Hand-over note: rehabilitation group, orthopaedic workshop

They train stroke patients to walk again and want a powered knee-ankle walking orthosis for the left leg: a full-leg brace with a battery-driven knee. Their own workshop will build about 50 a year. It has patterns of the leg and foot.

- **Wearer:** up to 100 kg, knee 120 mm across, foot turned out 14°. Knee to ankle is 360 to 400 mm, adjustable in steps of 20 mm or less.
- **Knee drive:** 6 N m rated, 12 N m peak, 380°/s, 60 W from a 21.6 V battery. They own 25.2 V, 1 A chargers. One charge lasts 30 minutes of training.
- **Knee:** free from straight to at least 90°, for sitting. It locks straight by hand for standing. With the power off the leg must still swing. The drive never carries body weight.
- **Ankle:** heel strike brings 15 N m, 50 times a minute, and the foot must not slap. It needs at least 8° toes down and 30° toes up, and the toes must not drag in the swing.
- **Size:** nothing more than 175 mm outward from the leg's middle plane, or it hits the parallel bars. Complete mass below 4.5 kg.
- **Sharing:** the therapist takes the drive off without tools while the brace stays on. One drive for left and right braces would be welcome.
- **Safety:** a stop that wearer and therapist can both reach, worn on a 35 mm belt. Neither a pulled plug nor a single fault may leave the knee driven. IEC 60601-1 applies. The therapist's terminal speaks CAN.
- **Surroundings:** indoors, under sweat, wiped with a damp cloth. Fingers and clothing come close to it.
- **Cost:** about 5,000 euros a set for parts and shop time.

---

The loads come first. The drive only helps the leg to swing; the wearer stands on the shoe. At the 12 N m peak, a calf band 161 mm below the knee pushes with 75 N. The ankle is harsher: 15 N m through 16.5° is 4.3 J at each heel strike, or 215 J a minute at 50 strides.

A moulded shell would be light, but each leg size needs its own mould. I choose two uprights of 18 x 5 mm 6061-T6, laser-cut and bent to the leg pattern with a 13 mm inside radius. Rolled aluminium bands and leather cuffs join them. Below the knee each upright is in two pieces. Six tapped holes at 15 mm pitch take two screws 30 mm apart, which gives 355, 370, 385 and 400 mm.

**Torque beside the leg**

The hinge's outer face lies 80 mm from the leg's middle plane. A 60 W motor with its gearhead is 52 + 48 = 100 mm long, so standing straight out from the knee it reaches 180 mm before it has a cover. That breaks the 175 mm limit. I lay it along the thigh and turn the corner at the knee. A worm would do that in one stage, but a self-locking one would hold the leg when the power is off. A straight bevel pair of 18 and 54 teeth, module 1.5, can be driven backward.

With the 35:1 planetary gearhead the ratio is 105:1. At 78% efficiency 0.076 x 105 x 0.78 gives 6.2 N m. The peak needs about twice the motor's rated torque and more than 4 N m from the gearhead, so the gearhead's short-time rating must be confirmed.

At the middle of the 12 mm face the peak tooth force is 12 / 0.0348 = 345 N. The teeth lie 24 mm beyond the gearhead's face, so I give the pinion its own 6804 bearing close behind them. Both gears are 42CrMo4 with induction-hardened teeth. One shim sets the contact pattern, the other the backlash.

The large gear is screwed to a milled arm that turns on two 6902 bearings. The arm pushes the shank bar with a sprung pin, 40 mm below the knee: 12 / 0.040 = 300 N. That force acts 36 mm from the outer bearing, and the bearing centres are 10.5 mm apart, so the inner one sees about 1.0 kN. Tooth forces can add up to 0.5 kN, depending on knee angle. The static rating is about 2.2 kN.

**A drive that lets go**

Three connections hold the drive. A 12 mm stud on the knee pivot centres it. An 8 mm pin 203 mm higher takes the torque back into the thigh, only 59 N at peak. The third is the shank bar, held between the sprung pin in front and an acetal pad behind. The receiver for the top pin is slotted along the bar, so pin and stud cannot wedge.

To take the drive off, the therapist lifts the lower pin 6 mm, swings the arm off the bar, presses the catch's knob and pulls. The arm has a finger on each side and the pin a flat on each side, for the other leg.

The drive has no end stop. The brace stops first: straight, on the sloped ends of its bars; bent, on its cuffs. A deep squat therefore never ends on the gears. For standing, two stainless rings slide down over the hinges, and a ball plunger clicks in both positions. The knee turns on 8 mm steel sleeves in bronze bushes, which suit slow swinging and cost less than sealed bearings.

**An ankle that lands softly**

A plain stop would let the foot slap, and a spring alone would throw the energy back. I use a small oil damper rated 8 J a stroke and 300 J a minute. A horn on the stirrup presses it 33 mm from the axis, so 15 N m becomes 455 N. A bronze plunger in a 14 mm guide takes the side load off the damper's rod. A spring of 1.5 mm wire round the rod lifts the toes with about 52 N on a level foot, or 1.7 N m. It is shot-peened, for its wire reaches about 730 MPa at the end of the stroke. Beyond 6.5° toes up the horn leaves the plunger and the ankle is free.

The stirrup is 4 mm titanium, riveted to a 4 mm footplate of 7075-T6. At the rear rivets the plate is about 65 mm wide less two 6.5 mm heads, so 15 N m gives 108 MPa. At 3 mm it would be 192 MPa at every step, too much for fatigue. Neither figure counts the notches at the rivet holes, so the 4 mm plate's fatigue life must be worked out before release. The plate ends behind the ball of the foot, and leather carries on so that the sole bends.

**Making 50 a year**

Moulds would not pay at this number. Covers and box are sintered PA12 with threaded inserts, and the flat covers are laser-cut ABS. Frames are milled 6061, with bearing seats and dowel holes cut in one set-up. Pins, sleeves and shaft are turned from stainless 303. The shoe's uppers are drawn over the pattern last. Motor, gearhead, bearings, damper and connectors are bought.

**Power and stopping**

Battery, driver and controller ride in a box at the rear outer side of the thigh, where they add nothing to the width at the knee. The box slides on to a rail and snaps in. One 5 mm cable runs to it from the motor's end, clamped under a rib of the cover. No cable crosses the knee.

A grey lead goes to a stop button on the belt, then on to the terminal. The start button pulls in a relay that holds itself through the stop button, so a stop or a pulled lead drops the motor supply. The controller also reads the relay at its break input, through the button's second contact, and can shut off the bridges if the supply transistor fails closed.

**Assembly and service**

The thigh part and the lower leg are built separately and joined at the knee sleeves. In the drive, bearings, arm and gear go in first, then motor and pinion. Both shims are picked before the pinion's bearing is bonded. Screws through ABS get a dry nylon patch, because liquid locker cracks it. The covers unscrew for greasing.

**Check against the note**

- Torque: 6.2 N m at an assumed 78% efficiency. 6 N m needs 75%, so it is to be tested. For 12 N m the driver gives 7.6 A x 1.58 N m/A; to be tested with the gearhead.
- Speed: met, 7,500 rpm or 429°/s at 18 V, where the controller ends the session. A 24 V winding would give about 386°/s at 21.6 V but only 321°/s at 18 V, so the motor has an 18 V winding. It draws a third more current: the fuse and the motor contacts of the drive's plug are for 10 A. A full battery could turn the knee at 600°/s, so the controller limits it to 380°/s. Under a single fault this is missed: a controller that fails could drive the knee until someone presses stop. A separate monitor of speed and motor current must drop the relay by itself, and be tested with faults put in.
- Supply: 21.6 V is met, and the 25.2 V charger plugs into the box. 60 W is met: the motor gives it from 18 V up, where a 24 V winding would give about 54 W at 21.6 V. 6 N m at 380°/s needs 51 W.
- 30 minutes: 44 Wh at an assumed 75 W is 35 minutes; to be tested.
- Knee bend: met in angle, missed for sitting: the box stands about 60 mm out behind the thigh and must come off before sitting on a chair. A tired wearer can't wait for that: the box must move to the front of the belt, on a longer cable; a trial must show that it clears the lap when the wearer leans forward to rise. The bend is 125.5° at the longest setting. At the shortest the calf cuff sits 45 mm higher, and the cuffs touch at about 105°.
- Locking straight: met in function; strength under a 100 kg wearer to be tested.
- Swing with the power off: to be tested, since 105:1 will be felt.
- No body weight on the drive: met at both ends of the bend, where the brace stops first. Missed in between, where a buckling knee would drive the gears backward. The wearer would fall too, so the instructions allow walking unlocked only in an overhead harness; the group must say whether it has one. A slipping clutch must limit what reaches the gears. It can only slip above 12 N m, so gearhead and bearings must stand that torque, and it must find room in the drive.
- Ankle: met in angle, 10° down and 45° up where 8° and 30° are asked, with damper capacity in hand. That the foot doesn't slap isn't shown: the damper's setting must be found in walking trials. Toe lift is to be tested. A limp foot in the shoe needs an estimated 1.1 N m; friction adds about 70 N x 0.15 x 16 mm = 0.17 N m in the ankle's bush and 0.07 N m in the plunger's guide, which makes 1.34 N m. A spring of 1.4 mm wire would give 1.25 N m, and a dragging toe trips the wearer; 1.5 mm wire gives 1.7 N m, a quarter in hand.
- Knee width: met, 134 mm between the lock rings for a knee of 120 mm.
- Shin length: met, 355 to 400 mm in 15 mm steps.
- Outward reach: met, 156.5 mm at the drum's face.
- Mass: estimates run from 3.3 to 3.8 kg; to be weighed.
- Removal without tools: met, since lower pin, catch and the drive's plug at the box are all worked by hand.
- Right leg: to be tested. The arm suits it, but the cable would leave toward the front, so its run to the belt must be tried on both legs.
- Toe-out and belt: met, by a seat at the ankle that turns the foot 14° and a loop 36 mm wide.
- Stop, CAN, pinched fingers and IEC 60601-1: to be tested once the separate monitor is in. A crushed lead could bridge a single contact, so the button has a second, on its own cores to the break input. One crush could bridge both, so each pair in the lead has a grounded screen, and the two cores of a contact lie in different pairs: a short across a contact meets ground first and stops the drive. Behind the 10 A fuse alone, such a short would heat the lead's thin cores, so a resettable fuse of 0.1 A feeds the stop circuit.
- Sweat and wiping: to be tested. The drive's housing has no seals, so it must not be rinsed.
- Cost: not costed; parts and shop hours must be priced against the 5,000 euros. Bent bars, bronze bushes, printed covers and a catalogue gearmotor serve it.

The model that follows has neither the box on the belt nor the clutch nor the separate monitor yet. It can't be released until all three are settled, the footplate's fatigue life is worked out and the group has its overhead harness.

design.py (build123d, millimetres) builds the pieces and their assembly, and ends with product, the parts list, where each made piece names the folder of its shop programs. Its other words: bodies: what moves as one, the first standing still; joins: how the copies of a body hold; joints: a tree, each at 0 in the pose drawn; after: joints that move first; holds_by: the pair that keeps a setting, or hand, or load; flexible: thin and springy; stops: copies that meet at the end of a range; loops: pins that close a linkage; couples: gears, screws, belts and cables; followers: pushed along until they touch; springs: their two ends; cables: drawn only; order: each copy with the way it comes from, and how far; show: about six seconds of the product at work; stands: false if it is held, hung or bolted down; mounted: what a wall, door or bench holds; along: threaded on before the wire is fixed; in_place: wound, tied or threaded where it sits; yearly: how many are made in a year; spec: the ratings, loads, sizes and flows of such a product; drives: what moves each axis; unit: two parts of one bought reducer or screw. Part 1 of 4:

FILE: design.py
"""Clip-on knee drive on a left knee-ankle-foot orthosis.

Each link has the same axes: X to the rear, Y up along the link, Z outward from the leg's middle plane.
Bars, bands and cuffs have their origin on the knee axis, the foot's pieces on the ankle axis.
"""

import functools
import math

from build123d import *


# ---- Pose and ranges
THIGH_TILT, SHANK_TILT, TOE_OUT = 33.5, 6.5, 14  # the ankle's axis is turned out with the foot
SHANK, ANKLE_H = 400, 99
KNEE_MAX = 125.5  # the calf cuff comes to lie on the lower thigh band; the drive itself runs clear to 140
TOES_DOWN, TOES_UP = 10, 45  # toes up is free as far as an ankle goes, so that no stop takes the body's weight

# ---- Uprights: the middle line of each as (y, z)
BAR_W, BAR_T, BAR_BEND = 18, 5, 13
BAR_X = -4  # the bars run ahead of the knee axis
KNEE_HALF, FLARE = 75, 5
FLARE_RISE = math.tan(math.radians(FLARE))
OUTER_THIGH_TOP, INNER_THIGH_TOP = 268, 261
OUTER_THIGH_LINE = [(0, KNEE_HALF), (63, KNEE_HALF), (283, KNEE_HALF + 220 * FLARE_RISE)]
INNER_THIGH_LINE = [(0, -KNEE_HALF), (66, -KNEE_HALF), (86, -71), (286, -71 - 200 * FLARE_RISE)]
CALF_OUT, CALF_IN, ANKLE_BAR_Z = 64, -55, 70  # middles of the extension bars
OUTER_SHANK_LINE = [(-270, CALF_OUT + BAR_T), (-92, CALF_OUT + BAR_T), (-56, KNEE_HALF), (40, KNEE_HALF)]
INNER_SHANK_LINE = [(-270, CALF_IN - BAR_T), (-122, CALF_IN - BAR_T), (-36, -KNEE_HALF), (40, -KNEE_HALF)]
OUTER_EXTENSION_LINE = [(-390, ANKLE_BAR_Z), (-319, ANKLE_BAR_Z), (-299, CALF_OUT), (-130, CALF_OUT)]
INNER_EXTENSION_LINE = [(-290, CALF_IN), (-130, CALF_IN)]  # below this it sweeps forward to the inner ankle bone
CRANK_TOP, CRANK_FOOT, CRANK_ANGLES, CRANK_SKEW, SWEEP_END = -302, 26, (11, 9), 15, 8  # its first bend from the knee, its last from the ankle
SHANK_BAR_END, EXTENSION_TOP, OUTER_EXTENSION_END = -251, -138, -381  # at the shortest setting the bars still end above the cranks
BOW, BOW_Y = 6, (-16, -33, -58, -92)  # the outer shank bar bows forward below the knee
ADJUST_Y = [-212 - 15 * k for k in range(6)]  # tapped M5, to set the length
CLAMP_Y = ADJUST_Y[0], ADJUST_Y[2]
WASHER_D, WASHER_H = 19, 4
RIVET_D, RIVET_HOLE, RIVET_HEAD = 4, 4.1, 6.5

# ---- Knee hinges
HEAD_R, STOP_FRONT, STOP_REAR = 13, 30, 15  # the bars' sloped ends
CHEEK_T, CHEEK_TOP, CHEEK_RIVETS = 2.5, 60, (39, 52)
CHEEK_RELIEF, RELIEF_TOP, RECESS = 0.2, 33.5, 1  # the shank bar's running room: its bush has 0.3 of end play
PIVOT_D, FLANGE_D, FLANGE_T, LUG_W, LUG_REACH = 8, 18, 1, 3.2, 12.5
PIVOT_THREAD, PIVOT_THREAD_L, RELIEF_D, RELIEF_W = 5, 8, 3.9, 2
SLOT_W, SLOT_DEEP, SCREW_RIM, SCREW_CROWN = 1.5, 1.8, 1.2, 3.5
STUD_D, STUD_FLANGE, STUD_H, STUD_NOSE = 12, 2, 10, (3, 0.8)  # centre projection with its tapered nose
PIVOT_BUSH_D, PIVOT_BUSH_L, PIVOT_BUSH_GRIP = 10, 5.1, 0.03  # it stands proud of the bar and takes the side thrust too
RING_Y, RING_H, RING_WALL, RING_PLAY, RING_TRAVEL = 36, 18, 2.9, 0.2, 24
PLUNGER_L, PLUNGER_BORE, PLUNGER_BALL, PLUNGER_STROKE, DIMPLE_D = 9, 5.5, 2.5, 0.8, 2.1
RING_PIN_D, RING_PIN_L, RING_PIN_ASIDE = 2.5, 6, 4.6  # the ring's stop stands in the steel cheek, beyond its last rivet
RECEIVER_L, RECEIVER_SCREW, LATCH_HOLE = 44, 13, 12
RECEIVER_HOLE, RECEIVER_BORE = 5, (8.5, 2.3)  # it can be shifted 0.5 each way to meet the top pin
RECEIVER_SLOT = 9  # the top pin floats along the bar, so that it can't wedge against the centre stud

# ---- Bands and cuffs
BAND_T, LEATHER, LINER, TAPE = 2, 2, 3, 1  # a hook tape closed on a loop tape is as thick as the leather
THIGH_BANDS, THIGH_BAND_H = (103, 245), 30
THIGH_STRAPS, THIGH_STRAP_W = (106, 222), 30
STRAP_ENDS, STRAP_SLANT = -31, 11  # sewn on at the outer side; the free end at the inner side is shorter
THIGH_TAPE_W, TAPE_END, FLAP_LAP = 25, -47, 12  # the flap laps under the cuff
CALF_Y, CALF_BAND_H, CALF_CUFF_H, CALF_LINER_H = -161, 40, 57, 71
CUFF_X, CUFF_R, CUFF_SEAM = -5, 58, -34
CUFF_BOTTOM, CUFF_TOP, FLAP_TOP, CUFF_SLANT, CUFF_DIP, LINER_SHOWS = 78, 268, 250, 4, 32, 6
FLAP_ROWS = [(62, -88), (106, -107), (150, -122), (194, -119), (238, -114), (282, -108)]  # y, x of the front
CALF_REAR, CALF_FRONT, CALF_R = 57, 86, 50
TAB_W, TAB_END, TAB_LAP = 30, -36, 40  # it is sewn on for so many degrees round the inner corner

# ---- Ankle; on the outer joint's body u runs across the damper and v along it
EYE_R, SPIGOT_D, SPIGOT_PLAY, SPIGOT_BORE = 20.5, 32, 0.06, 27
BUSH_D, BUSH_GRIP, THRUST_D, THRUST_T, THRUST_BORE, END_PLAY = 34.5, 0.04, 40, 1, 32.3, 0.1  # flanged bush in the stirrup's eye, and a washer on its other side
HUB_THREAD, HUB_THREAD_L, HUB_SCREW_L, HUB_SCREW_BORE, HUB_FLANGE, HUB_RELIEF, HUB_NOTCH = 28, 8, 9, 24.5, (36, 1.5), (26.6, 2), (4, 1.5)  # M28 x 1
ANKLE_BODY_T, ANKLE_PLATE_T = 14.5, 2.5
SEAT_H, SEAT_RISE, SEAT_FOOT, SEAT_INSET = 5, 2, 21, 2.6  # sloped seat of the bar: its height on the axis, and what its highest corner adds
ANKLE_SCREWS, ANKLE_THREAD = (29, 48, 67), 8.5
PLATE_SCREWS, PLATE_THREAD, GREASE_AT = [(-13, 53), (-4.5, 37.5)], 13, (15, 33)
DAMPER_ANGLE, DAMPER_U, DAMPER_MOUTH, SLAB_TOP = 30, 33, 10, 69
DAMPER_D, DAMPER_L, DAMPER_V, DAMPER_LOCK, DAMPER_NOSE, DAMPER_ROD = 12, 32, 35, 47.5, (8, 14), 4
ADJUSTER_D, ADJUSTER_L, ADJUSTER_HOLE = 7, 4.5, 7.5  # it stands out at the top, and is set with a driver while the brace is worn
CAP_D, CAP_PLAY, CAP_BORE, CAP_L, CAP_FLOOR, GUIDE_END = 14, 0.04, 11.8, 24, 3, 35  # the cap is a plunger in a reamed guide
CAP_STOP_W, CAP_STOP_R = 7, 2  # a finger of the plate, behind the horn, is the cap's outer stop
RIB_W, RIB_PLAY = 17, 0.3  # round the damper, which lies in the stirrup's own plane
SLAB = [(DAMPER_U + RIB_W / 2, DAMPER_MOUTH), (DAMPER_U + RIB_W / 2, SLAB_TOP), (11, SLAB_TOP), (6, 31), (6, DAMPER_MOUTH)]
HORN_R, HORN_DROP, HORN_END = 20, 15.5, (37.5, -1)  # the crown that presses the damper, at half stroke
ANKLE_STOP_ARM, ANKLE_STOP_D, ANKLE_STOP_PLAY, INNER_EYE_R, INNER_EYE = 18, 6, 0.3, 16, (-3, 11)
SLEEVE_L, SLEEVE_FLANGE, SLEEVE_GRIP = 5.3, 14, 0.04
STIRRUP_T, STIRRUP_BEND, STIRRUP_FRONT, STIRRUP_REAR, STIRRUP_WAIST = 4, 10, -18, 12, -62
STIRRUP_RIVETS = [(x, z) for z in (-24, 24) for x in (STIRRUP_FRONT + 7, STIRRUP_REAR - 7)]  # z from the shoe's middle

# ---- Shoe
TREAD, MIDSOLE, FOOTPLATE, INSOLE, WELT = 2, 8, 4, 2, 12  # the footplate carries the ankle's moment at every stride
SHOE_AT = 16, 0, 3  # from the middle of the ankle's axis, which lies 57 ahead of the heel
FOOTPLATE_END = -115  # behind the ball of the foot, so that the sole bends there
FEATHER, SHOE_OPENING = 1, (0, 1.5)  # the uppers are turned under the footplate round this radius; they meet there and along the instep
SOLE = [(47, 0), (40, 25), (16, 42), (-25, 46), (-72, 49), (-125, 54), (-170, 46), (-198, 23), (-208, -8), (-198, -34), (-170, -47), (-128, -51), (-72, -46), (-25, -45), (16, -42), (40, -25)]
HEEL_ROWS = [(-95, 37, 36, 39), (-66, 41, 36.5, 38.5), (-38, 38, 35, 37), (-10, 30, 33, 34.5), (18, 23, 32, 33)]  # y, back, half widths at the heel and in front
VAMP_ROWS = [(-34, -39, 39, 58), (-66, -39, 41, 21), (-98, -41, 44, -13), (-128, -43, 46, -37), (-154, -42, 43, -50), (-178, -35, 35, -58)]  # x, inner z, outer z, top
HEEL_TOP, HEEL_STRAP, VAMP_REAR, VAMP_FRONT, VAMP_TOP, TOE_FRONT = -4, (-14, 9), -44, -128, 24, -168
INSTEP_AT, INSTEP_LEAN, SHOE_STRAP_W, SHOE_TAB_W, INSTEP_TAB = (-57, -65), 21, 25, 20, 26  # lasted straps are trimmed square at their ends
TOE_STRAP_AT, TOE_TAB, TAPE_CORNER = (-142, -72), 10, 7

# ---- Drive
FRAME_Z, FRAME_T = 96, 5
FRAME_TOP = FRAME_Z + FRAME_T
FRAME_SIDE = [(24, 0), (24, 37.5), (31, 43), (31, 63), (20, 78), (20, 166), (14, 180), (14, 216), (9, 221), (9, 245)]
FRAME_WINDOW, FRAME_WINDOW_Y = (74, 22), 115
BEARING_BORE, BEARING_OD, BEARING_W, BEARING_GAP = 15, 28, 7, 3.5  # 6902, seats k6 and H7
BOSS_D, BOSS_LIP, SHOULDER_D, SOCKET_SPIGOT = 34.5, 1.5, 25, 1.5
BEARING_Z = FRAME_Z + SOCKET_SPIGOT, FRAME_Z + SOCKET_SPIGOT + BEARING_W + BEARING_GAP
BEARING_TOP = BEARING_Z[1] + BEARING_W
BOSS_TOP = BEARING_TOP + BOSS_LIP
SOCKET_D, SOCKET_T, SOCKET_SCREW_R, SOCKET_SCREW_ANGLES = 48, 3, 19.8, (90, 210, 330)
SHAFT_COLLAR, SHAFT_FLANGE_D, SHAFT_FLANGE_T, SHAFT_SCREW_R, SHAFT_BORE = 19, 33, 3, 13, 10
MAGNET_Z, MAGNET_SEAT, MAGNET_H = 127, 6.1, 3
INNER_SPACER, OUTER_SPACER = (BEARING_BORE + 0.1, SHAFT_COLLAR), (SHOULDER_D - 1, BEARING_OD - 0.1)  # bore, outside
CIRCLIP_GROOVE, CIRCLIP_T = 14.3, 1  # DIN 471 15 x 1
ARM_Z, ARM_T, ARM_R, HUB_D, HUB_PLAY, HUB_BORE, HUB_TOP, HUB_ROOF = 102, 4.5, 39, 43, 0.1, 36, 122.5, 5
SHIM_T, GEAR_SHIM_D, SHIM_PLAY = 0.5, 76, 0.3  # both shims are picked from 0.1 to 0.9 in steps of 0.05: the pinion's for the contact pattern, the gear's for the backlash
ARM_TOP = ARM_Z + ARM_T
GEAR_Z, GEAR_WEB, GEAR_SCREW_R, GEAR_DOWEL_ANGLE = ARM_TOP + SHIM_T, 3.5, 25, 30
MODULE, PINION_TEETH, GEAR_TEETH, FACE_W, BACKLASH, PRESSURE = 1.5, 18, 54, 12, 0.14, 20
ADDENDUM, DEDENDUM = 0.85 * MODULE, 1.15 * MODULE  # stub teeth
MOTOR_Z, PINION_BACK, PINION_HUB, PINION_SCREW = 126.5, 56.5, 18, 3.4
PINION_SEAT, PINION_GRIP, PINION_BEARING_OD, PINION_BEARING_PLAY, PINION_SHOULDER = 20, 0.008, 32, 0.02, 28.5  # 6804, seats k5 and H7
FORK_R, FORK_W, FORK_Z, FORK_PLAY, FORK_SCREW_ANGLE, FORK_DOWEL_ANGLE = 46, 14, 82, 0.2, 16, 27  # its seat ends at the dowels; its ends pass under the frame
FINGER_D, FINGER_PLAY, FINGER_THREAD, PAD_D, PAD_FLANGE, PAD_FLANGE_T, PAD_PLAY = 8, 0.1, 8, 12, 21, 3.5, 0.3
PAD_CONE = 3, 2  # across and down: it draws the drive home on the centre stud
PIN_D, PIN_HEAD, PIN_ROOM, PIN_SEAT, PIN_BORE, PIN_FLOOR, PIN_TRAVEL = 8, 10, 10.5, 94, 5, 87, 6
PIN_TIP, PIN_FLAT, PIN_FLAT_L = 73, 3.5, 5.5  # a flat bears on the shank bar's edge, one for each leg
LIFTER_Z, LIFTER_NECK, LIFTER_D, LIFTER_L, LIFTER_THREAD, LIFTER_RELIEF, LIFTER_DRIVER, LIFTER_SLOT = 82.5, (4, 3.5), 6, 10, (3, 6), (2.2, 1), (1, 1.2), (4.2, 9)
GUARD_Z, GUARD_T, GUARD_GAP, GUARD_SCREW_R, GUARD_SCREW_ANGLE, GUARD_LUG_W, LUG_FILLET = 92, 2, 0.5, 35, 14, 10, 2.6
BRACKET_Y, BRACKET_T, BRACKET_FLANGE, BRACKET_R, BRACKET_FOOT_X, BRACKET_FOOT_EDGE = 42.5, 16.5, 5.5, 18, 12.5, 4.5
HEAD_ROOM, KEY_HOLE = 5.8, 5.5  # for the gearhead's screws, and for the pinion's set screw
GEARHEAD_D, GEARHEAD_L, GEARHEAD_PILOT, GEARHEAD_SCREW_R, GEARHEAD_RATIO = 32, 48, 20, 13, 35
OUTPUT_D, OUTPUT_L, MOTOR_D, MOTOR_L = 8, 25, 30, 52
KEY_W, KEY_L, KEY_Z, SHAFT_KEYWAY, HUB_KEYWAY = 2, 16, 15.5, 1.2, 1  # DIN 6885 A
FRAME_THREAD = 9  # depth of the blind M4 holes
STANDOFFS, STANDOFF_H, STANDOFF_THREAD, SENSOR_BRACKET_T, SENSOR_ARM_W = [(-24, 42), (24, 42)], 30, 5, 2.5, 9
ANGLE_LEAD_D, TIE_Y, TIE_W, TIE_T, TIE_HEAD = 2, 32, 2.5, 1, (3.6, 4.7, 5)  # a tie on the bracket's arm keeps the angle sensor's lead off the bevels
COVER_FIXINGS = [(way * 15.5, y) for y in (70, 160) for way in (-1, 1)]
EAR_BOSSES, WING_BOSSES, COVER_BOSS_D = [(-27, 60), (27, 60)], [(-31, 156), (31, 156)], 9

# ---- Latch and gyro pod
LATCH_Y, BLOCK_W, BLOCK_L, BLOCK_TOP, BLOCK_SCREW, BLOCK_BORE = 203, 28, 26, 120, (10, -6), (6, 3.5)
TOP_PIN_D, TOP_PIN_TIP, TOP_PIN_NOSE, TOP_PIN_COLLAR, COLLAR_SEAT = 8, 85.5, (7, 0.8), (11, 1.5), (11.5, 1.6)
CATCH_ANGLE, CATCH_T, CATCH_Z, CATCH_ARM_W, CATCH_SWING, CATCH_PIVOT, CATCH_EYE = 55, 3, 113, 5, 5, 2.5, 2.6
PIVOT_U = 6.5  # the pivot lies beyond the hook, so that a pull draws the catch shut
HOOK_Z, HOOK_REACH, HOOK_WAY, SLOT_FLOOR, CATCH_SPRING_U, SPRING_D = 89.6, 5.5, 5.5, -2, 11.5, 4.5
KNOB_U, KNOB_D = 29, 14
POD_Y, POD_W, POD_L, POD_Z, POD_WALL, POD_SCREW, POD_CABLE_Z, POD_SLOT = 254, 33, 41, 102, 1.8, -11.5, 106.5, 2.8
POD_VENT, POD_VENT_Z = 3, 106.5
PADDLE, GYRO_POST = (26, 33), 2

# ---- Covers
WALL, INNER_COVER_T, DISC_D, DISC_T, DISC_Z = 2.2, 3, 84, 2, 153
DRUM_R, DRUM_WAIST, DRUM_SEAM, DRUM_FACE, DRUM_GROOVE, DRUM_BLEND = 60, 57.5, 128, 156.5, 50, 3
COVER_ROWS = [  # y, half widths of wings and hump, top
    (36, 45, 38, 152.5), (43, 41.5, 32.5, 152.5), (50, 38, 27.5, 151.5), (57, 35.2, 24, 149.5), (64, 33.5, 22.3, 148.3),  # it flares into the drum
    (78, 32, 21.5, 147.5), (92, 32, 21.5, 147), (106, 32.5, 21.5, 147), (120, 34, 21, 147),
    (134, 36.5, 21, 146.5), (148, 40, 21, 146), (162, 43, 21, 145), (176, 42.5, 21, 141), (190, 38.5, 20.5, 133.5), (204, 32.5, 19.5, 124.5), (218, 25, 18, 114)]
CABLE_SLOT, GYRO_NOTCH, GYRO_NOTCH_W = (27, 180), (19.5, 98), 3.4
GRIP_AT, GRIP_POST, GRIP_SLOT, GRIP_GAP = (10, 182), (12, 6), (4.7, 4), 0.3  # a forked rib of the notch's wall clamps the harness on the frame

# ---- Box
BOX_W, BOX_H, BOX_D, BOX_WALL, BOX_R, LID_T, LID_FLANGE = 95, 68, 67, 2, 2.5, 2.5, 1.5
BOX_AZIMUTH, BOX_SHIFT, BOX_SPIN = 60, (-25, -9), -8.5
RAIL_L, RAIL_NECK, RAIL_HEAD, RAIL_RIVET, RAIL_PLAY = 28, (24, 3), (32, 2), (7, 8), 0.25  # the box slides down on to it
CHANNEL_WALL, SADDLE, SADDLE_GAP = 4, (-47, -30), 1
TONGUE_T, TONGUE_H, TONGUE_GAP, TONGUE_ROOT, TONGUE_END, TONGUE_BARB, THUMB_TAB = 5, 4.2, 2, 12, -55, 2, (9, 11)  # the box's catch: 6 N at its tab, 1.4% strain
CHANNEL_MOUTH, SPUR_TOP, SPUR_TIP, UNDERCUT, BARB_GAP, BARB_RAMP = -11, -13, -21, 15, 0.6, 17  # the rail's spur meets the barb close to the tongue, and a lift draws it in
BATTERY, BATTERY_AT, BATTERY_PAD = (56, 54, 38), (-16.5, -4), 2
LID_LUGS, LUG_Z = [(-25, 1), (40, 1), (38, -1)], 7  # x, top or bottom
SOCKET_AT, UNIT_SOCKET_AT, START_AT, ROCKER_AT = (23, 15), (24, 36), (-5, 40), (14, 35)
ELBOW_TURN, ELBOW_Z, ELBOW_L = 240, 17, 26  # the drive's plug
BOARD_T, BOARD_Z = 1.6, 60

# ---- Stop case: in the grey lead, worn on the belt at the braced side, where the wearer's and the therapist's hands reach it
CASE_W, CASE_H, CASE_D, CASE_R, CASE_SCREW, CASE_BOSS_D = 46, 44, 28, 4, 18, 8
STOP_Y, GLAND_X, GLAND_Z, GLAND_L = 3, 11, 13, 22
BELT_SLOT, BELT_LOOP_W, BELT_AT = (36, 4), 20, (250, -75, 850)  # for a belt 35 wide

# ---- Boards: size, holes and plugs in the board's own plane
DRIVER_SIZE, DRIVER_X = (50, 61), 19
DRIVER_HOLES = [(x, y) for x in (-21, 21) for y in (-26.5, 26.5)]
DRIVER_PLUGS = {"battery": (5, 25), "switch": (-7, 25), "motor": (0, -15), "buttons": (-20, -15.5), "link": (0, -26), "charge": (22.2, -2)}
LINK = ["VSW", "GND", "PWM_A", "PWM_B", "PWM_C", "ON_A", "ON_B", "ON_C", "I_A", "I_C", "RUN", "VMON"]  # the ribbon between the two boards
CONTROL_SIZE, CONTROL_X = (36, 61), -26
CONTROL_HOLES = [(x, y) for x in (-14, 14) for y in (-26.5, 26.5)]
CONTROL_PLUGS = {"link": (0, -26), "unit": (-13.5, -11), "lead": (-13.5, 14)}
GYRO_SIZE, GYRO_Y, GYRO_HOLES, GYRO_PLUG = (22, 16), 1.5, [(-8, -4.5), (8, -4.5)], (7, 3)
ANGLE_SIZE, ANGLE_HOLES, ANGLE_PLUG, ANGLE_WINDOW = (32, 26), [(-12.5, 0), (12.5, 0)], (0, 9), 18

# ---- Standard parts
CLEAR = {2: 2.4, 2.5: 2.9, 3: 3.4, 4: 4.5, 5: 5.5}
PITCH = {2: 0.4, 2.5: 0.45, 3: 0.5, 4: 0.7, 5: 0.8, HUB_THREAD: 1}
SUNK_HEAD = 2.24  # ISO 10642, times the thread
INSERT_D, INSERT_L = 4, 4
DOWEL_D, DOWEL_L, DOWEL_HOLE = 3, 8, 5.5
DRILL_RISE = math.tan(math.radians(90 - 118 / 2))
TIGHT, EASY = -0.02, 0.02  # reamed holes for dowels

# ---- Sizes that follow
BAR_FRONT, BAR_REAR = BAR_X - BAR_W / 2, BAR_X + BAR_W / 2
KNEE_BENT = THIGH_TILT + SHANK_TILT
KNEE_H = ANKLE_H + SHANK * math.cos(math.radians(SHANK_TILT)) - BAR_X * math.sin(math.radians(SHANK_TILT))
CALF_OPENING = (CALF_OUT + CALF_IN) / 2
HINGE_HALF = BAR_T / 2 + CHEEK_T
RING_OPENING = BAR_W + 2 * RING_PLAY, 2 * (HINGE_HALF + RING_PLAY)
STUD_Z = KNEE_HALF + HINGE_HALF - RECESS
UNIT_LEAN = math.degrees(math.asin(-BAR_X / LATCH_Y))
RECEIVER_Y = math.sqrt(LATCH_Y**2 - BAR_X**2)
ARM_ANGLE = math.degrees(math.asin((BAR_FRONT - BOW - PIN_FLAT - FORK_PLAY) / FORK_R))
FINGER_ANGLE = math.degrees(math.asin((BAR_REAR - BOW + PAD_D / 2 + FORK_PLAY) / FORK_R)) - ARM_ANGLE
BAR_INSIDE = KNEE_HALF - BAR_T / 2
PAD_Z = BAR_INSIDE - PAD_PLAY - PAD_FLANGE_T
ANKLE_BODY_Z, EYE_ROOM = ANKLE_BAR_Z - BAR_T / 2 - ANKLE_BODY_T, STIRRUP_T + 2 * THRUST_T + END_PLAY
SEAT_TOP = ANKLE_BODY_T + SEAT_H + SEAT_RISE
STIRRUP_OUT, STIRRUP_IN = ANKLE_BODY_Z + EYE_ROOM / 2, CALF_IN + BAR_T / 2 + 0.2 + STIRRUP_T / 2
STIRRUP_TOP = TREAD + MIDSOLE + STIRRUP_T - ANKLE_H
SOLE_TOP, FOOT_GRIP = STIRRUP_TOP + LEATHER, FOOTPLATE + LEATHER + STIRRUP_T
STIRRUP_LINE = [(40, STIRRUP_OUT), (STIRRUP_TOP - STIRRUP_T / 2, STIRRUP_OUT), (STIRRUP_TOP - STIRRUP_T / 2, STIRRUP_IN), (40, STIRRUP_IN)]
HALF_STROKE = (TOES_DOWN + SHANK_TILT) / 2
HORN_ANGLE = DAMPER_ANGLE - HALF_STROKE + SHANK_TILT
DAMPER_STROKE = 2 * DAMPER_U * math.sin(math.radians(HALF_STROKE))
ROD_V = HORN_R - HORN_DROP * math.cos(math.radians(HALF_STROKE)) - DAMPER_STROKE / 2
DAMPER_BORE_L = round(DAMPER_V + DAMPER_L - DAMPER_MOUTH - 0.45 * DRILL_RISE, 2)
RIB_H = (RIB_W - EYE_ROOM) / 2
CONE_DISTANCE = MODULE * math.hypot(PINION_TEETH, GEAR_TEETH) / 2
SLOT_TOP, CATCH_WAY, PIN_SLOT_END = CATCH_Z + CATCH_ARM_W / 2, CATCH_T + 0.4, CATCH_ARM_W / 2 + 0.2
SENSOR_Z = FRAME_TOP + STANDOFF_H
RAIL_T = RAIL_NECK[1] + RAIL_HEAD[1]
TONGUE_X = -RAIL_HEAD[0] / 2 - CHANNEL_WALL - TONGUE_GAP
SPUR_X, UNDERCUT_RISE = TONGUE_X + RAIL_PLAY, math.tan(math.radians(UNDERCUT))
PINION_SEAT_L = BEARING_W + SHIM_T
BOX_GAP = RAIL_T + RAIL_PLAY + LID_FLANGE

# ---- Springs
PIN_SPRING = {"wire": 0.5, "outer": SPRING_D, "active_coils": 10, "free_length": 18.5, "fitted_length": ARM_Z - PIN_FLOOR}
CATCH_SPRING = {"wire": 0.7, "outer": SPRING_D, "active_coils": 6, "free_length": 12, "fitted_length": CATCH_Z - CATCH_ARM_W / 2 - FRAME_TOP}
SPRING_POCKET = SPRING_D + 0.5, CATCH_SPRING["fitted_length"] + 0.5
TOE_SPRING = {"wire": 1.5, "outer": 11.4, "active_coils": 11, "free_length": 39.5, "fitted_length": round(DAMPER_V - ROD_V - CAP_FLOOR, 2)}  # 1.7 N m on the level foot; shot-peened
PLUNGER_SPRING = {"wire": 0.4, "outer": 2.3, "fitted_length": 4.05}

UP, DOWN = (Align.CENTER, Align.CENTER, Align.MIN), (Align.CENTER, Align.CENTER, Align.MAX)
FLIP, ALL = Rot(0, 180, 0), (-400, 400)


# ---------------------------------------------------------------- Helpers

def polar(radius, angle):
    return radius * math.cos(math.radians(angle)), radius * math.sin(math.radians(angle))


def at(points, z):
    return [Pos(x, y, z) for x, y in points]


def on_bar(line, y, side):
    """The place on a bar's face at height y, its z pointing out of that face (side 1: toward +Z)."""
    (y0, z0), (y1, z1) = next(pair for pair in zip(line, line[1:]) if pair[0][0] <= y <= pair[1][0])
    slope = math.atan2(z1 - z0, y1 - y0)
    face = z0 + (y - y0) * math.tan(slope) + side * BAR_T / 2 / math.cos(slope)
    return Pos(BAR_X, y, face) * Rot(math.degrees(slope), 0, 0) * Rot(0, 90 - 90 * side, 0)


def on_edge(side, y):
    """The place on a thigh bar's rear edge, beside the knee."""
    return Pos(BAR_REAR, y, side * KNEE_HALF) * Rot(0, 90, 0)


def behind(places, depth):
    """The same holes seen from their far end."""
    return [place * Pos(0, 0, -depth) * FLIP for place in places]


def drill(places, d, depth):
    with Locations(*places):
        Hole(d / 2, depth)


def sink(places, d, head, depth):
    with Locations(*places):
        Cylinder(d / 2, depth, align=DOWN, mode=Mode.SUBTRACT)
    with Locations(*[place * Pos(0, 0, 0.5) for place in places]):
        Cone(d / 2, head / 2 + 0.5, (head - d) / 2 + 0.5, align=DOWN, mode=Mode.SUBTRACT)


def tap_blind(places, d, depth):
    """A thread, and its pilot hole three pitches deeper."""
    drill(places, d, depth)
    drill(places, d - PITCH[d], depth + 3 * PITCH[d])


def section(*points):
    """Half the section of a turned piece, as (radius, z)."""
    with BuildSketch(Plane.XZ) as half:
        Polygon(*points, align=None)
    return half.sketch


def strip(line, thickness, radius):
    """A bent strip seen from its edge."""
    with BuildSketch(Plane.YZ) as edge:
        with BuildLine():
            FilletPolyline(*line, radius=radius + thickness / 2)
        trace(line_width=thickness)
    return edge.sketch


def keep(x, y, z):
    """Trims the piece to a box."""
    with Locations((x[0], y[0], z[0])):
        Box(x[1] - x[0], y[1] - y[0], z[1] - z[0], align=Align.MIN, mode=Mode.INTERSECT)


# ---------------------------------------------------------------- Places of holes that two pieces share

def band_rivets(line, side, y, height):
    return [on_bar(line, y + way * (height / 2 - 8), side) for way in (-1, 1)]


def thigh_rivets(y):
    return band_rivets(OUTER_THIGH_LINE, 1, y, THIGH_BAND_H), band_rivets(INNER_THIGH_LINE, -1, y, THIGH_BAND_H)


def cuff_wall(azimuth, y):
    """The place on the thigh bands' outer face at that height, so many degrees round from the outer side to the rear."""
    outer, inner = on_bar(OUTER_THIGH_LINE, y, -1).position.Z, on_bar(INNER_THIGH_LINE, y, 1).position.Z
    return Pos(CUFF_X, y, (outer + inner) / 2) * Rot(0, azimuth, 0) * Pos(0, 0, (outer - inner) / 2) * Rot(FLARE, 0, 0)


THIGH_WALLS = [cuff_wall(azimuth, THIGH_BANDS[0]) for azimuth in (0, 60, 120, 180)]
CALF_WALLS = [Rot(0, azimuth, 0) * Pos(0, 0, far) for azimuth, far in ((0, CALF_OUT - BAR_T / 2), (90, CALF_REAR), (180, -CALF_IN - BAR_T / 2), (270, CALF_FRONT))]
CALF_RIVETS = band_rivets(OUTER_EXTENSION_LINE, 1, CALF_Y, CALF_BAND_H), band_rivets(INNER_EXTENSION_LINE, -1, CALF_Y, CALF_BAND_H)
BOX_SEAT = cuff_wall(BOX_AZIMUTH, THIGH_BANDS[1])
RAIL_RIVETS = [Pos(x * RAIL_RIVET[0], y * RAIL_RIVET[1], RAIL_T) for x in (-1, 1) for y in (-1, 1)]
BOX_ON_THIGH = BOX_SEAT * Pos(*BOX_SHIFT, BOX_GAP) * Rot(0, 0, BOX_SPIN)
RECEIVER_SCREWS = [(0, way * RECEIVER_SCREW) for way in (-1, 1)]
RECEIVER_SEATS = [Pos(x, y, -RECEIVER_BORE[1] - (RECEIVER_SCREW - y) * FLARE_RISE) for x, y in RECEIVER_SCREWS]
RECEIVER_BED = on_bar(OUTER_THIGH_LINE, RECEIVER_Y, 1).position.Z - FRAME_Z
RING_BALL_Y, RING_PIN_Y = RING_Y + RING_H / 2, RING_Y + RING_H + RING_PIN_D / 2
DIMPLES_Y = RING_BALL_Y, RING_BALL_Y - RING_TRAVEL  # the ring clicks in when raised and when locked
RING_PIN = BAR_X + RING_PIN_ASIDE, RING_PIN_Y
PLUNGER_HOLE = Pos(RING_OPENING[0] / 2 + PLUNGER_L, 0, RING_H / 2) * Rot(0, 90, 0)
HORN = Rot(0, 0, HORN_ANGLE)
SHOE_ON_FOOT = Pos(*SHOE_AT)
FOOT_RIVETS = [Pos(x, SOLE_TOP + FOOTPLATE, SHOE_AT[2] + z) * Rot(-90, 0, 0) for x, z in STIRRUP_RIVETS]
SHOE_RIVETS = [SHOE_ON_FOOT.inverse() * place for place in FOOT_RIVETS]
TOED_OUT = Rot(0, 0, -SHANK_TILT) * Rot(0, TOE_OUT, 0) * Rot(0, 0, SHANK_TILT)
BAR_SEAT = Pos(0, 0, ANKLE_BODY_T + SEAT_H) * TOED_OUT.inverse()  # on the ankle body
SEAT_SCREWS = [BAR_SEAT * Pos(0, y, 0) for y in ANKLE_SCREWS]
ANKLE_ON_LEG = on_bar(OUTER_EXTENSION_LINE, ANKLE_SCREWS[0] - SHANK, -1) * FLIP * SEAT_SCREWS[0].inverse() * Pos(0, 0, -ANKLE_BODY_Z)
INNER_HEAD = ANKLE_ON_LEG * Pos(0, 0, CALF_IN)
ALONG_DAMPER = Rot(0, 0, DAMPER_ANGLE)
DAMPER_AXIS = ALONG_DAMPER * Pos(DAMPER_U, 0, EYE_ROOM / 2) * Rot(-90, 0, 0)  # z runs up the bore, from v = 0
DAMPER_LOCK_AT = tuple((ALONG_DAMPER * Pos(DAMPER_U, DAMPER_LOCK)).position)[:2]
SOCKET_SCREWS = [polar(SOCKET_SCREW_R, angle) for angle in SOCKET_SCREW_ANGLES]
SHAFT_SCREWS = [polar(SHAFT_SCREW_R, 45 + 90 * k) for k in range(4)]
GEAR_SCREWS = [polar(GEAR_SCREW_R, 60 * k) for k in range(6)]
GEAR_DOWEL = polar(GEAR_SCREW_R, GEAR_DOWEL_ANGLE)
GEARHEAD_SCREWS = [polar(GEARHEAD_SCREW_R, 45 + 90 * k) for k in range(4)]
LOWER_PIN = (0, -FORK_R)
FINGERS, FORK_SCREWS, FORK_DOWELS = ([polar(FORK_R, way * angle - 90) for way in (-1, 1)] for angle in (FINGER_ANGLE, FORK_SCREW_ANGLE, FORK_DOWEL_ANGLE))
GUARD_SCREWS = [polar(GUARD_SCREW_R, way * GUARD_SCREW_ANGLE - 90) for way in (-1, 1)]
LIFTER_PLACE = Pos(0, -(PIN_D - 0.05) / 2, LIFTER_Z - PIN_SEAT) * Rot(90, 0, 0)  # on the lower pin, pointing away from the knee
BRACKET_SCREWS, BRACKET_DOWELS = ([(way * BRACKET_FOOT_X, y) for way in (-1, 1)] for y in (BRACKET_Y + BRACKET_FOOT_EDGE, BRACKET_Y + BRACKET_T - BRACKET_FOOT_EDGE))
KEY_HOLE_PLACE = Pos(0, BRACKET_R, BRACKET_Y + BRACKET_T - PINION_BACK + PINION_SCREW) * Rot(-90, 0, 0)
COVER_BOSSES = at(EAR_BOSSES, FRAME_TOP) + at(WING_BOSSES, FRAME_Z)
BLOCK_SCREWS = [(way * BLOCK_SCREW[0], way * BLOCK_SCREW[1]) for way in (-1, 1)]
CATCH_SPRING_AT = polar(CATCH_SPRING_U, CATCH_ANGLE)
GYRO_POSTS = [(x, POD_Y + GYRO_Y + y) for x, y in GYRO_HOLES]
BOARD_POSTS = [(middle - x, y) for middle, holes in ((DRIVER_X, DRIVER_HOLES), (CONTROL_X, CONTROL_HOLES)) for x, y in holes]
LID_SCREWS = [Pos(x, way * BOX_H / 2, LUG_Z) * Rot(-90 * way, 0, 0) for x, way in LID_LUGS]
SOCKET_PLACE = Pos(SOCKET_AT[0], BOX_H / 2, SOCKET_AT[1]) * Rot(-90, 0, 0)
UNIT_SOCKET_PLACE = Pos(UNIT_SOCKET_AT[0], -BOX_H / 2, UNIT_SOCKET_AT[1]) * Rot(90, 0, 0)
ELBOW_PLACE = UNIT_SOCKET_PLACE * Rot(0, 0, ELBOW_TURN)
START_PLACE = Pos(BOX_W / 2, *START_AT) * Rot(0, 90, 0)
STOP_PLACE, CASE_SCREWS = Pos(0, STOP_Y, CASE_D), [(way * CASE_SCREW, STOP_Y) for way in (-1, 1)]
GLAND_PLACES = [Pos(way * GLAND_X, -CASE_H / 2, GLAND_Z) * Rot(90, 0, 0) * Rot(0, 0, 30) for way in (1, -1)]
ROCKER_PLACE = Pos(BOX_W / 2, *ROCKER_AT) * Rot(0, 90, 0) * Rot(0, 0, 90)
CATCH_PLANE = Rot(0, 0, CATCH_ANGLE) * Pos(PIVOT_U, 0, 0) * Rot(90, 0, 0)  # on the pivot: x toward the knob, y outward
KEY_PLACE = Pos(OUTPUT_D / 2 - SHAFT_KEYWAY, 0, KEY_Z) * Rot(0, 90, 0)


# ---------------------------------------------------------------- Uprights

def thigh_bar(line, side, top):
    with BuildPart() as bar:
        extrude(strip(line, BAR_T, BAR_BEND), 30, both=True)
        with BuildSketch() as outline:
            Polygon((BAR_FRONT, STOP_FRONT), (BAR_REAR, STOP_REAR), (BAR_REAR, top), (BAR_FRONT, top), align=None)
            fillet(outline.vertices().group_by(Axis.Y)[-1], 4)
            fillet(outline.vertices().group_by(Axis.Y)[0], 0.8)
        extrude(amount=120, both=True, mode=Mode.INTERSECT)
        drill([on_bar(line, y, side) for y in CHEEK_RIVETS], RIVET_HOLE, BAR_T)
        for y in THIGH_BANDS:
            sink(thigh_rivets(y)[side < 0], RIVET_HOLE, RIVET_HEAD, BAR_T + 1)
        drill([on_edge(side, y) for y in DIMPLES_Y], DIMPLE_D, 1)
    return bar.part


def make_outer_thigh_bar():
    with BuildPart() as bar:
        add(thigh_bar(OUTER_THIGH_LINE, 1, OUTER_THIGH_TOP))
        with Locations((BAR_X, RECEIVER_Y, FRAME_Z)):
            Hole(LATCH_HOLE / 2, 15)
            with Locations(*RECEIVER_SCREWS):
                Hole(4 / 2, 15)
    return bar.part


def make_inner_thigh_bar():
    with BuildPart() as bar:
        add(thigh_bar(INNER_THIGH_LINE, -1, INNER_THIGH_TOP))
    return bar.part


def shank_bar(line, side, bow):
    rise = (STOP_FRONT - STOP_REAR) / BAR_W
    sway = list(zip((0, bow, bow, 0), BOW_Y)) if bow else []
    with BuildPart() as bar:
        extrude(strip(line, BAR_T, BAR_BEND), 30, both=True)
        with BuildSketch() as outline:
            Polygon((BAR_REAR, STOP_REAR), (BAR_FRONT + 2 / rise, STOP_FRONT - 2), (BAR_FRONT, STOP_FRONT - 2),
                    *[(BAR_FRONT - x, y) for x, y in sway], (BAR_FRONT, SHANK_BAR_END), (BAR_REAR, SHANK_BAR_END),
                    *[(BAR_REAR - x, y) for x, y in reversed(sway)], align=None)
            if bow:
                fillet(outline.vertices().filter_by(lambda v: BOW_Y[-1] - 1 < v.Y < BOW_Y[0] + 1), 16)
            fillet(outline.vertices().group_by(Axis.Y)[0], 6)
            Circle(HEAD_R)
        extrude(amount=120, both=True, mode=Mode.INTERSECT)
        drill([Pos(0, 0, side * KNEE_HALF)], PIVOT_BUSH_D, BAR_T)
        drill([on_bar(line, y, side) for y in CLAMP_Y], CLEAR[5], BAR_T)
    return bar.part


def make_outer_shank_bar():
    with BuildPart() as bar:
        add(shank_bar(OUTER_SHANK_LINE, 1, BOW))
    return bar.part


def make_inner_shank_bar():
    with BuildPart() as bar:
        add(shank_bar(INNER_SHANK_LINE, -1, 0))
    return bar.part


def make_outer_extension():
    with BuildPart() as bar:
        extrude(strip(OUTER_EXTENSION_LINE, BAR_T, BAR_BEND), 30, both=True)
        with BuildSketch():
            with Locations((BAR_X, (EXTENSION_TOP + OUTER_EXTENSION_END) / 2)):
                RectangleRounded(BAR_W, EXTENSION_TOP - OUTER_EXTENSION_END, 6)
        extrude(amount=120, mode=Mode.INTERSECT)
        sink(CALF_RIVETS[0], RIVET_HOLE, RIVET_HEAD, BAR_T)
        drill([on_bar(OUTER_EXTENSION_LINE, y, 1) for y in ADJUST_Y], 5, BAR_T)
        drill([on_bar(OUTER_EXTENSION_LINE, y - SHANK, 1) for y in ANKLE_SCREWS], CLEAR[5], BAR_T)
    return bar.part


def cranked(side):
    """What lies beyond a face of the inner extension, away from the leg (side 1: the face toward the leg)."""
    face = Pos(0, 0, side * BAR_T / 2)
    with BuildPart() as beyond:
        for flat, angle in ((Pos(BAR_X, CRANK_TOP, CALF_IN), CRANK_ANGLES[0]), (INNER_HEAD * Pos(0, CRANK_FOOT, 0), -CRANK_ANGLES[1])):
            with BuildPart():
                Box(200, 1000, 200)
                split(bisect_by=Plane(flat * face), keep=Keep.BOTTOM)
                split(bisect_by=Plane(flat * Rot(0, 0, CRANK_SKEW) * Rot(angle, 0, 0) * face), keep=Keep.BOTTOM)
    return beyond.part


def make_inner_extension():
    """Its three bends run askew, and turn its end square to the ankle's axis."""
    start, end = Pos(BAR_X, *INNER_EXTENSION_LINE[0]), INNER_HEAD * Pos(0, SWEEP_END, 0)
    across = [Plane(place * Rot(90, 0, 0)) for place in (start, end)]
    with BuildPart() as bar:
        with BuildSketch(Plane(start)) as straight:
            Rectangle(BAR_W, EXTENSION_TOP - start.position.Y, align=(Align.CENTER, Align.MIN))
            fillet(straight.vertices().group_by(Axis.Y)[-1], 6)
        with BuildSketch(Plane(INNER_HEAD)):
            Circle(HEAD_R)
        extrude(amount=3 * BAR_T, both=True)
        with BuildLine() as middle:
            Spline(start.position, end.position, tangents=[plane.z_dir for plane in across])
        with BuildSketch(*across):
            Rectangle(BAR_W, 5 * BAR_T)
        sweep(path=middle.line, multisection=True)
        add(cranked(1), mode=Mode.INTERSECT)
        add(cranked(-1), mode=Mode.SUBTRACT)
        creases = bar.edges().filter_by(GeomType.LINE).filter_by(lambda e: e.length > BAR_W - 1 and e.center().Y < CRANK_TOP + BAR_W / 2).sort_by(Axis.Y)
        pairs = [creases[k:k + 2].sort_by(Axis.Z, reverse=k == 2) for k in (0, 2, 4)]
        fillet([pair[0] for pair in pairs], BAR_BEND)
        fillet([pair[1] for pair in pairs], BAR_BEND + BAR_T)
        sink(CALF_RIVETS[1], RIVET_HOLE, RIVET_HEAD, BAR_T)
        drill([on_bar(INNER_EXTENSION_LINE, y, -1) for y in ADJUST_Y], 5, BAR_T)
        drill([INNER_HEAD], PIVOT_BUSH_D, BAR_T)
        drill([INNER_HEAD * Pos(0, ANKLE_STOP_ARM, 0)], ANKLE_STOP_D + TIGHT, BAR_T)
    return bar.part


def make_clamp_washer():
    with BuildPart() as washer:
        Cylinder(WASHER_D / 2, WASHER_H, align=UP)
        fillet(washer.edges().group_by(Axis.Z)[-1], 3)
        sink([Pos(0, 0, WASHER_H)], CLEAR[5], SUNK_HEAD * 5, WASHER_H)
    return washer.part


# ---------------------------------------------------------------- Knee hinges

def keyed_disc(play):
    """The sleeve's flange with its lug; with play, the recess for it."""
    with BuildSketch() as disc:
        Circle(FLANGE_D / 2 + play)
        SlotCenterPoint((0, FLANGE_D / 4), (0, LUG_REACH - LUG_W / 2), LUG_W + 2 * play)
        fillet(disc.vertices().filter_by(lambda v: 5 < v.Y < FLANGE_D / 2 + play), 1.6 - play)
    return disc.sketch


def make_right_cheek():
    with BuildPart() as cheek:
        with BuildSketch():
            Circle(HEAD_R)
            with Locations((BAR_X, CHEEK_TOP / 2 - BAR_W / 4)):
                SlotOverall(CHEEK_TOP + BAR_W / 2, BAR_W, rotation=90)
        extrude(amount=CHEEK_T)
        extrude(Pos(0, 0, CHEEK_T) * keyed_disc(0.1), -RECESS, mode=Mode.SUBTRACT)
        with Locations((0, RELIEF_TOP, 0)):
            Box(40, 60, CHEEK_RELIEF, align=(Align.CENTER, Align.MAX, Align.MIN), mode=Mode.SUBTRACT)
        Hole(PIVOT_D / 2)
        drill([Pos(*RING_PIN)], RING_PIN_D + TIGHT, CHEEK_T)
        sink([Pos(BAR_X, y, CHEEK_T) for y in CHEEK_RIVETS], RIVET_HOLE, RIVET_HEAD, CHEEK_T)
    return cheek.part


def make_left_cheek():
    with BuildPart() as cheek:
        add(make_right_cheek())
        mirror(about=Plane.YZ, mode=Mode.REPLACE)
    return cheek.part


def make_pivot_sleeve():
    with BuildPart() as sleeve:
        Cylinder((PIVOT_D - 0.04) / 2, 2 * (HINGE_HALF - RECESS), align=UP)
        chamfer(sleeve.edges().group_by(Axis.Z)[-1], 0.4)
        extrude(keyed_disc(0), -FLANGE_T)
        Hole(PIVOT_THREAD / 2)
    return sleeve.part


def make_pivot_bush():
    with BuildPart() as bush:
        Cylinder((PIVOT_BUSH_D + PIVOT_BUSH_GRIP) / 2, PIVOT_BUSH_L)
        chamfer(bush.edges().group_by(Axis.Z)[-1], 0.3)
        Hole((PIVOT_D + PIVOT_BUSH_GRIP) / 2)  # the press closes it to size
    return bush.part


def screw_stem():
    r = PIVOT_THREAD / 2
    return [(0, -PIVOT_THREAD_L), (r - 0.5, -PIVOT_THREAD_L), (r, 0.5 - PIVOT_THREAD_L), (r, -RELIEF_W), (RELIEF_D / 2, -RELIEF_W), (RELIEF_D / 2, 0)]


def pivot_screw_section():
    with BuildSketch(Plane.XZ) as half:
        with BuildLine():
            Polyline((0, SCREW_CROWN), *screw_stem(), (FLANGE_D / 2, 0), (FLANGE_D / 2, SCREW_RIM))
            TangentArc((0, SCREW_CROWN), (FLANGE_D / 2, SCREW_RIM), tangent=(1, 0))
        make_face()
    return half.sketch


def make_pivot_screw():
    with BuildPart() as screw:
        revolve(pivot_screw_section(), Axis.Z)
        with Locations((0, 0, SCREW_CROWN - SLOT_DEEP)):
            Box(FLANGE_D, SLOT_W, 2, align=UP, mode=Mode.SUBTRACT)
    return screw.part


def centre_stud_section():
    r = (STUD_D - 0.06) / 2
    return section(*screw_stem(), (FLANGE_D / 2, 0), (FLANGE_D / 2, STUD_FLANGE), (r, STUD_FLANGE), (r, STUD_H - STUD_NOSE[0]), (r - STUD_NOSE[1], STUD_H), (0, STUD_H))


def make_centre_stud():
    with BuildPart() as stud:
        revolve(centre_stud_section(), Axis.Z)
        with Locations((0, 0, STUD_H - SLOT_DEEP)):
            Box(FLANGE_D, SLOT_W, 2, align=UP, mode=Mode.SUBTRACT)
    return stud.part

def make_lock_ring():
    wide, thick = RING_OPENING
    with BuildPart() as ring:
        with BuildSketch():
            with Locations(((PLUNGER_L - RING_WALL) / 2, 0)):  # the rear wall is thick, for the finger and the plunger
                RectangleRounded(wide + RING_WALL + PLUNGER_L, thick + 2 * RING_WALL, 2)
        extrude(amount=RING_H)
        chamfer(ring.edges().group_by(Axis.Z)[-1], 0.5)
        Box(wide, thick, RING_H, align=UP, mode=Mode.SUBTRACT)
        drill([PLUNGER_HOLE], 4, PLUNGER_L)
    return ring.part


def make_receiver():
    with BuildPart() as receiver:
        with BuildSketch():
            SlotOverall(RECEIVER_L, BAR_W, rotation=90)
        extrude(amount=-10)
        split(bisect_by=Plane(Pos(0, 0, RECEIVER_BED) * Rot(FLARE, 0, 0)), keep=Keep.TOP)
        with BuildSketch():
            SlotOverall(RECEIVER_SLOT, TOP_PIN_D, rotation=90)
        extrude(amount=-10, mode=Mode.SUBTRACT)
        chamfer(receiver.faces().sort_by(Axis.Z)[-1].inner_wires()[0].edges(), 1)
        drill(RECEIVER_SEATS, RECEIVER_HOLE, 10)
        with Locations(*RECEIVER_SEATS):
            Cylinder(RECEIVER_BORE[0] / 2, 10, align=UP, mode=Mode.SUBTRACT)
    return receiver.part


# ---------------------------------------------------------------- Bands, cuffs and straps

def sleeve(walls, radius, inset, rear_only):
    """The room within these walls, so far in from them, with rolled corners."""
    with BuildPart() as room:
        with Locations((-60 if rear_only else -150, 60 if rear_only else -220, -150)):
            Box(300, 240 if rear_only else 120, 300, align=Align.MIN)
        for wall in walls:
            split(bisect_by=Plane(wall * Pos(0, 0, -inset)), keep=Keep.BOTTOM)
        corners = room.edges().filter_by(lambda e: abs(e.tangent_at().Y) > 0.9)
        fillet(corners.filter_by(lambda e: e.center().X > -50) if rear_only else corners, radius - inset)
    return room.part


def thigh_layer(inset, thickness):
    add(sleeve(THIGH_WALLS, CUFF_R, inset, True))
    add(sleeve(THIGH_WALLS, CUFF_R, inset + thickness, True), mode=Mode.SUBTRACT)


def calf_layer(inset, thickness, height):
    add(sleeve(CALF_WALLS, CALF_R, inset, False))
    add(sleeve(CALF_WALLS, CALF_R, inset + thickness, False), mode=Mode.SUBTRACT)
    keep(ALL, (CALF_Y - height / 2, CALF_Y + height / 2), ALL)


def thigh_band(y):
    with BuildPart() as band:
        thigh_layer(0, BAND_T)
        keep((BAR_FRONT, 200), (y - THIGH_BAND_H / 2, y + THIGH_BAND_H / 2), ALL)
        outer, inner = thigh_rivets(y)
        sink(behind(outer + inner, BAR_T + BAND_T), RIVET_HOLE, RIVET_HEAD, BAND_T + 1)
    return band.part


def make_lower_band():
    with BuildPart() as band:
        add(thigh_band(THIGH_BANDS[0]))
    return band.part


def make_upper_band():
    with BuildPart() as band:
        add(thigh_band(THIGH_BANDS[1]))
        sink(behind([BOX_SEAT * place for place in RAIL_RIVETS], RAIL_T + BAND_T), RIVET_HOLE, RIVET_HEAD, BAND_T + 1)
    return band.part


def make_box_rail():
    end = -RAIL_L / 2
    spur = [(0, SPUR_TOP), (SPUR_X + 3, SPUR_TOP), (SPUR_X, SPUR_TIP + 2), (SPUR_X, SPUR_TIP), (SPUR_X + (end - SPUR_TIP) / UNDERCUT_RISE, end)]
    with BuildPart() as rail:
        for (wide, thick), z in ((RAIL_NECK, 0), (RAIL_HEAD, RAIL_NECK[1])):
            with BuildSketch(Plane.XY.offset(z)) as step:
                Rectangle(wide, RAIL_L)
                chamfer(step.vertices().group_by(Axis.Y)[-1], 1.5)  # leads into the lid's channel
                Polygon(*spur, align=None)
                fillet(step.vertices().sort_by_distance((-wide / 2, SPUR_TOP))[0], 2.1)
            extrude(amount=thick)
        sink(RAIL_RIVETS, RIVET_HOLE, RIVET_HEAD, RAIL_T)
    return rail.part


def make_calf_band():
    with BuildPart() as band:
        calf_layer(0, BAND_T, CALF_BAND_H)
        keep((BAR_FRONT, 200), ALL, ALL)
        sink(behind(CALF_RIVETS[0] + CALF_RIVETS[1], BAR_T + BAND_T), RIVET_HOLE, RIVET_HEAD, BAND_T + 1)
    return band.part


def thigh_shell(inset, thickness, front, beyond):
    with BuildPart() as shell:
        thigh_layer(inset, thickness)
        keep((front, 200), (CUFF_BOTTOM - beyond, 400), ALL)
        split(bisect_by=Plane(Pos(0, CUFF_TOP + beyond, 0) * Rot(-90 - CUFF_SLANT, 0, 0)), keep=Keep.BOTTOM)
        split(bisect_by=Plane(Pos(CUFF_SEAM, FLAP_TOP + beyond, 0) * Rot(0, 0, CUFF_DIP) * Rot(-90, 0, 0)), keep=Keep.BOTTOM)
    return shell.part


def make_thigh_cuff():
    with BuildPart() as cuff:
        add(thigh_shell(BAND_T, LEATHER, CUFF_SEAM, 0))
    return cuff.part


def make_thigh_liner():
    with BuildPart() as liner:
        add(thigh_shell(BAND_T + LEATHER, LINER, CUFF_SEAM + FLAP_LAP + 0.5, LINER_SHOWS))
    return liner.part


def slope_at(rows, k, column):
    before, after = rows[max(k - 1, 0)], rows[min(k + 1, len(rows) - 1)]
    return (after[column] - before[column]) / (after[0] - before[0])


@functools.cache
def thigh_last(inset):
    """The front of the thigh, so far in from the straps' outer face."""
    with BuildPart() as last:
        for k, (y, front) in enumerate(FLAP_ROWS):
            outer, inner = (cuff_wall(azimuth, THIGH_BANDS[0]).position.Z + way * (y - THIGH_BANDS[0]) * FLARE_RISE for azimuth, way in ((0, 1), (180, -1)))
            half = (outer - inner) / 2 - inset / math.cos(math.radians(FLARE))
            deep = CUFF_SEAM - front + (1.5 * LEATHER - inset) * math.hypot(1, slope_at(FLAP_ROWS, k, 1))
            with BuildSketch(Plane((CUFF_SEAM, y, (outer + inner) / 2), x_dir=(0, 0, 1), z_dir=(0, -1, 0))):
                with BuildLine():
                    EllipticalCenterArc((0, 0), half, deep, start_angle=0, arc_size=180)
                    Polyline((-half, 0), (-half, -30 - inset), (half, -30 - inset), (half, 0))
                make_face()
        loft()
    return last.part


def thigh_front(inset, thickness, rear, y0, y1):
    add(thigh_last(inset))
    keep((-200, rear), (y0, y1), ALL)
    add(thigh_last(inset + thickness), mode=Mode.SUBTRACT)


def make_thigh_flap():
    with BuildPart() as flap:
        thigh_front(2 * LEATHER, LEATHER, CUFF_SEAM + FLAP_LAP, CUFF_BOTTOM, FLAP_TOP)
    return flap.part


def make_flap_liner():
    with BuildPart() as liner:
        thigh_front(3 * LEATHER, LINER, CUFF_SEAM + FLAP_LAP, CUFF_BOTTOM - LINER_SHOWS, FLAP_TOP + LINER_SHOWS)
    return liner.part


def thigh_strap(y):
    thigh_front(0, LEATHER, BAR_FRONT, y - THIGH_STRAP_W / 2, y + THIGH_STRAP_W / 2)
    split(bisect_by=Plane(Pos(STRAP_ENDS, 0, 0) * Rot(0, 90 + STRAP_SLANT, 0)), keep=Keep.BOTTOM)


def make_lower_strap():
    with BuildPart() as strap:
        thigh_strap(THIGH_STRAPS[0])
    return strap.part


def make_upper_strap():
    with BuildPart() as strap:
        thigh_strap(THIGH_STRAPS[1])
    return strap.part


def make_thigh_tape(y, inset):
    with BuildPart() as tape:
        thigh_front(inset, TAPE, TAPE_END, y - THIGH_TAPE_W / 2, y + THIGH_TAPE_W / 2)
    return tape.part


def open_in_front():
    with Locations((-CALF_FRONT, CALF_Y, CALF_OPENING)):
        Box(30, 100, 1, mode=Mode.SUBTRACT)


def make_calf_cuff():
    with BuildPart() as cuff:
        calf_layer(BAND_T, LEATHER, CALF_CUFF_H)
        open_in_front()
    return cuff.part


def make_calf_liner():
    with BuildPart() as liner:
        calf_layer(BAND_T + LEATHER, LINER, CALF_LINER_H)
        open_in_front()
    return liner.part


def make_calf_strap():
    with BuildPart() as strap:
        calf_layer(0, LEATHER, CALF_BAND_H)
        keep((-200, BAR_FRONT - 3), ALL, (-100, CALF_OPENING - 0.5))
    return strap.part


def trim_to_tab():
    with BuildSketch() as end:
        with Locations((TAB_END - 40, CALF_Y)):
            RectangleRounded(80, TAB_W, 11)
    extrude(end.sketch, 100, both=True, mode=Mode.INTERSECT)


def make_calf_tab():
    with BuildPart() as tab:
        calf_layer(-LEATHER, LEATHER, CALF_BAND_H)
        trim_to_tab()
        split(bisect_by=Plane(Pos(CALF_R - CALF_FRONT, 0, CALF_IN + BAR_T / 2 + CALF_R) * Rot(0, -TAB_LAP, 0)), keep=Keep.TOP)
    return tab.part


def make_calf_loop():
    with BuildPart() as tape:
        calf_layer(TAPE, TAPE, CALF_BAND_H)
        keep((-200, BAR_FRONT - 3), ALL, (CALF_OPENING + 0.5, 100))
    return tape.part


def make_calf_hook():
    with BuildPart() as tape:
        calf_layer(0, TAPE, CALF_BAND_H)
        trim_to_tab()
        keep(ALL, ALL, (CALF_OPENING + 0.5, 100))
    return tape.part


# ---------------------------------------------------------------- Ankle

def ankle_outline():
    with BuildSketch() as outline:
        with Locations(ALONG_DAMPER):
            Polygon(*SLAB, align=None)
        fillet(outline.vertices().filter_by(lambda v: v.Y > 60), 5)
        Circle(EYE_R)
        fillet(outline.vertices().filter_by(lambda v: abs(math.hypot(v.X, v.Y) - EYE_R) < 0.01 and v.Y > 5), 3.5)
    return outline.sketch


def rib_side(play):
    """What lies on the damper's side of the rib's edge."""
    with BuildSketch() as side:
        with Locations(ALONG_DAMPER * Pos(DAMPER_U - RIB_W / 2 - play, 0)):
            Rectangle(2 * RIB_W, 2 * SLAB_TOP, align=(Align.MIN, Align.MIN))
    return side.sketch
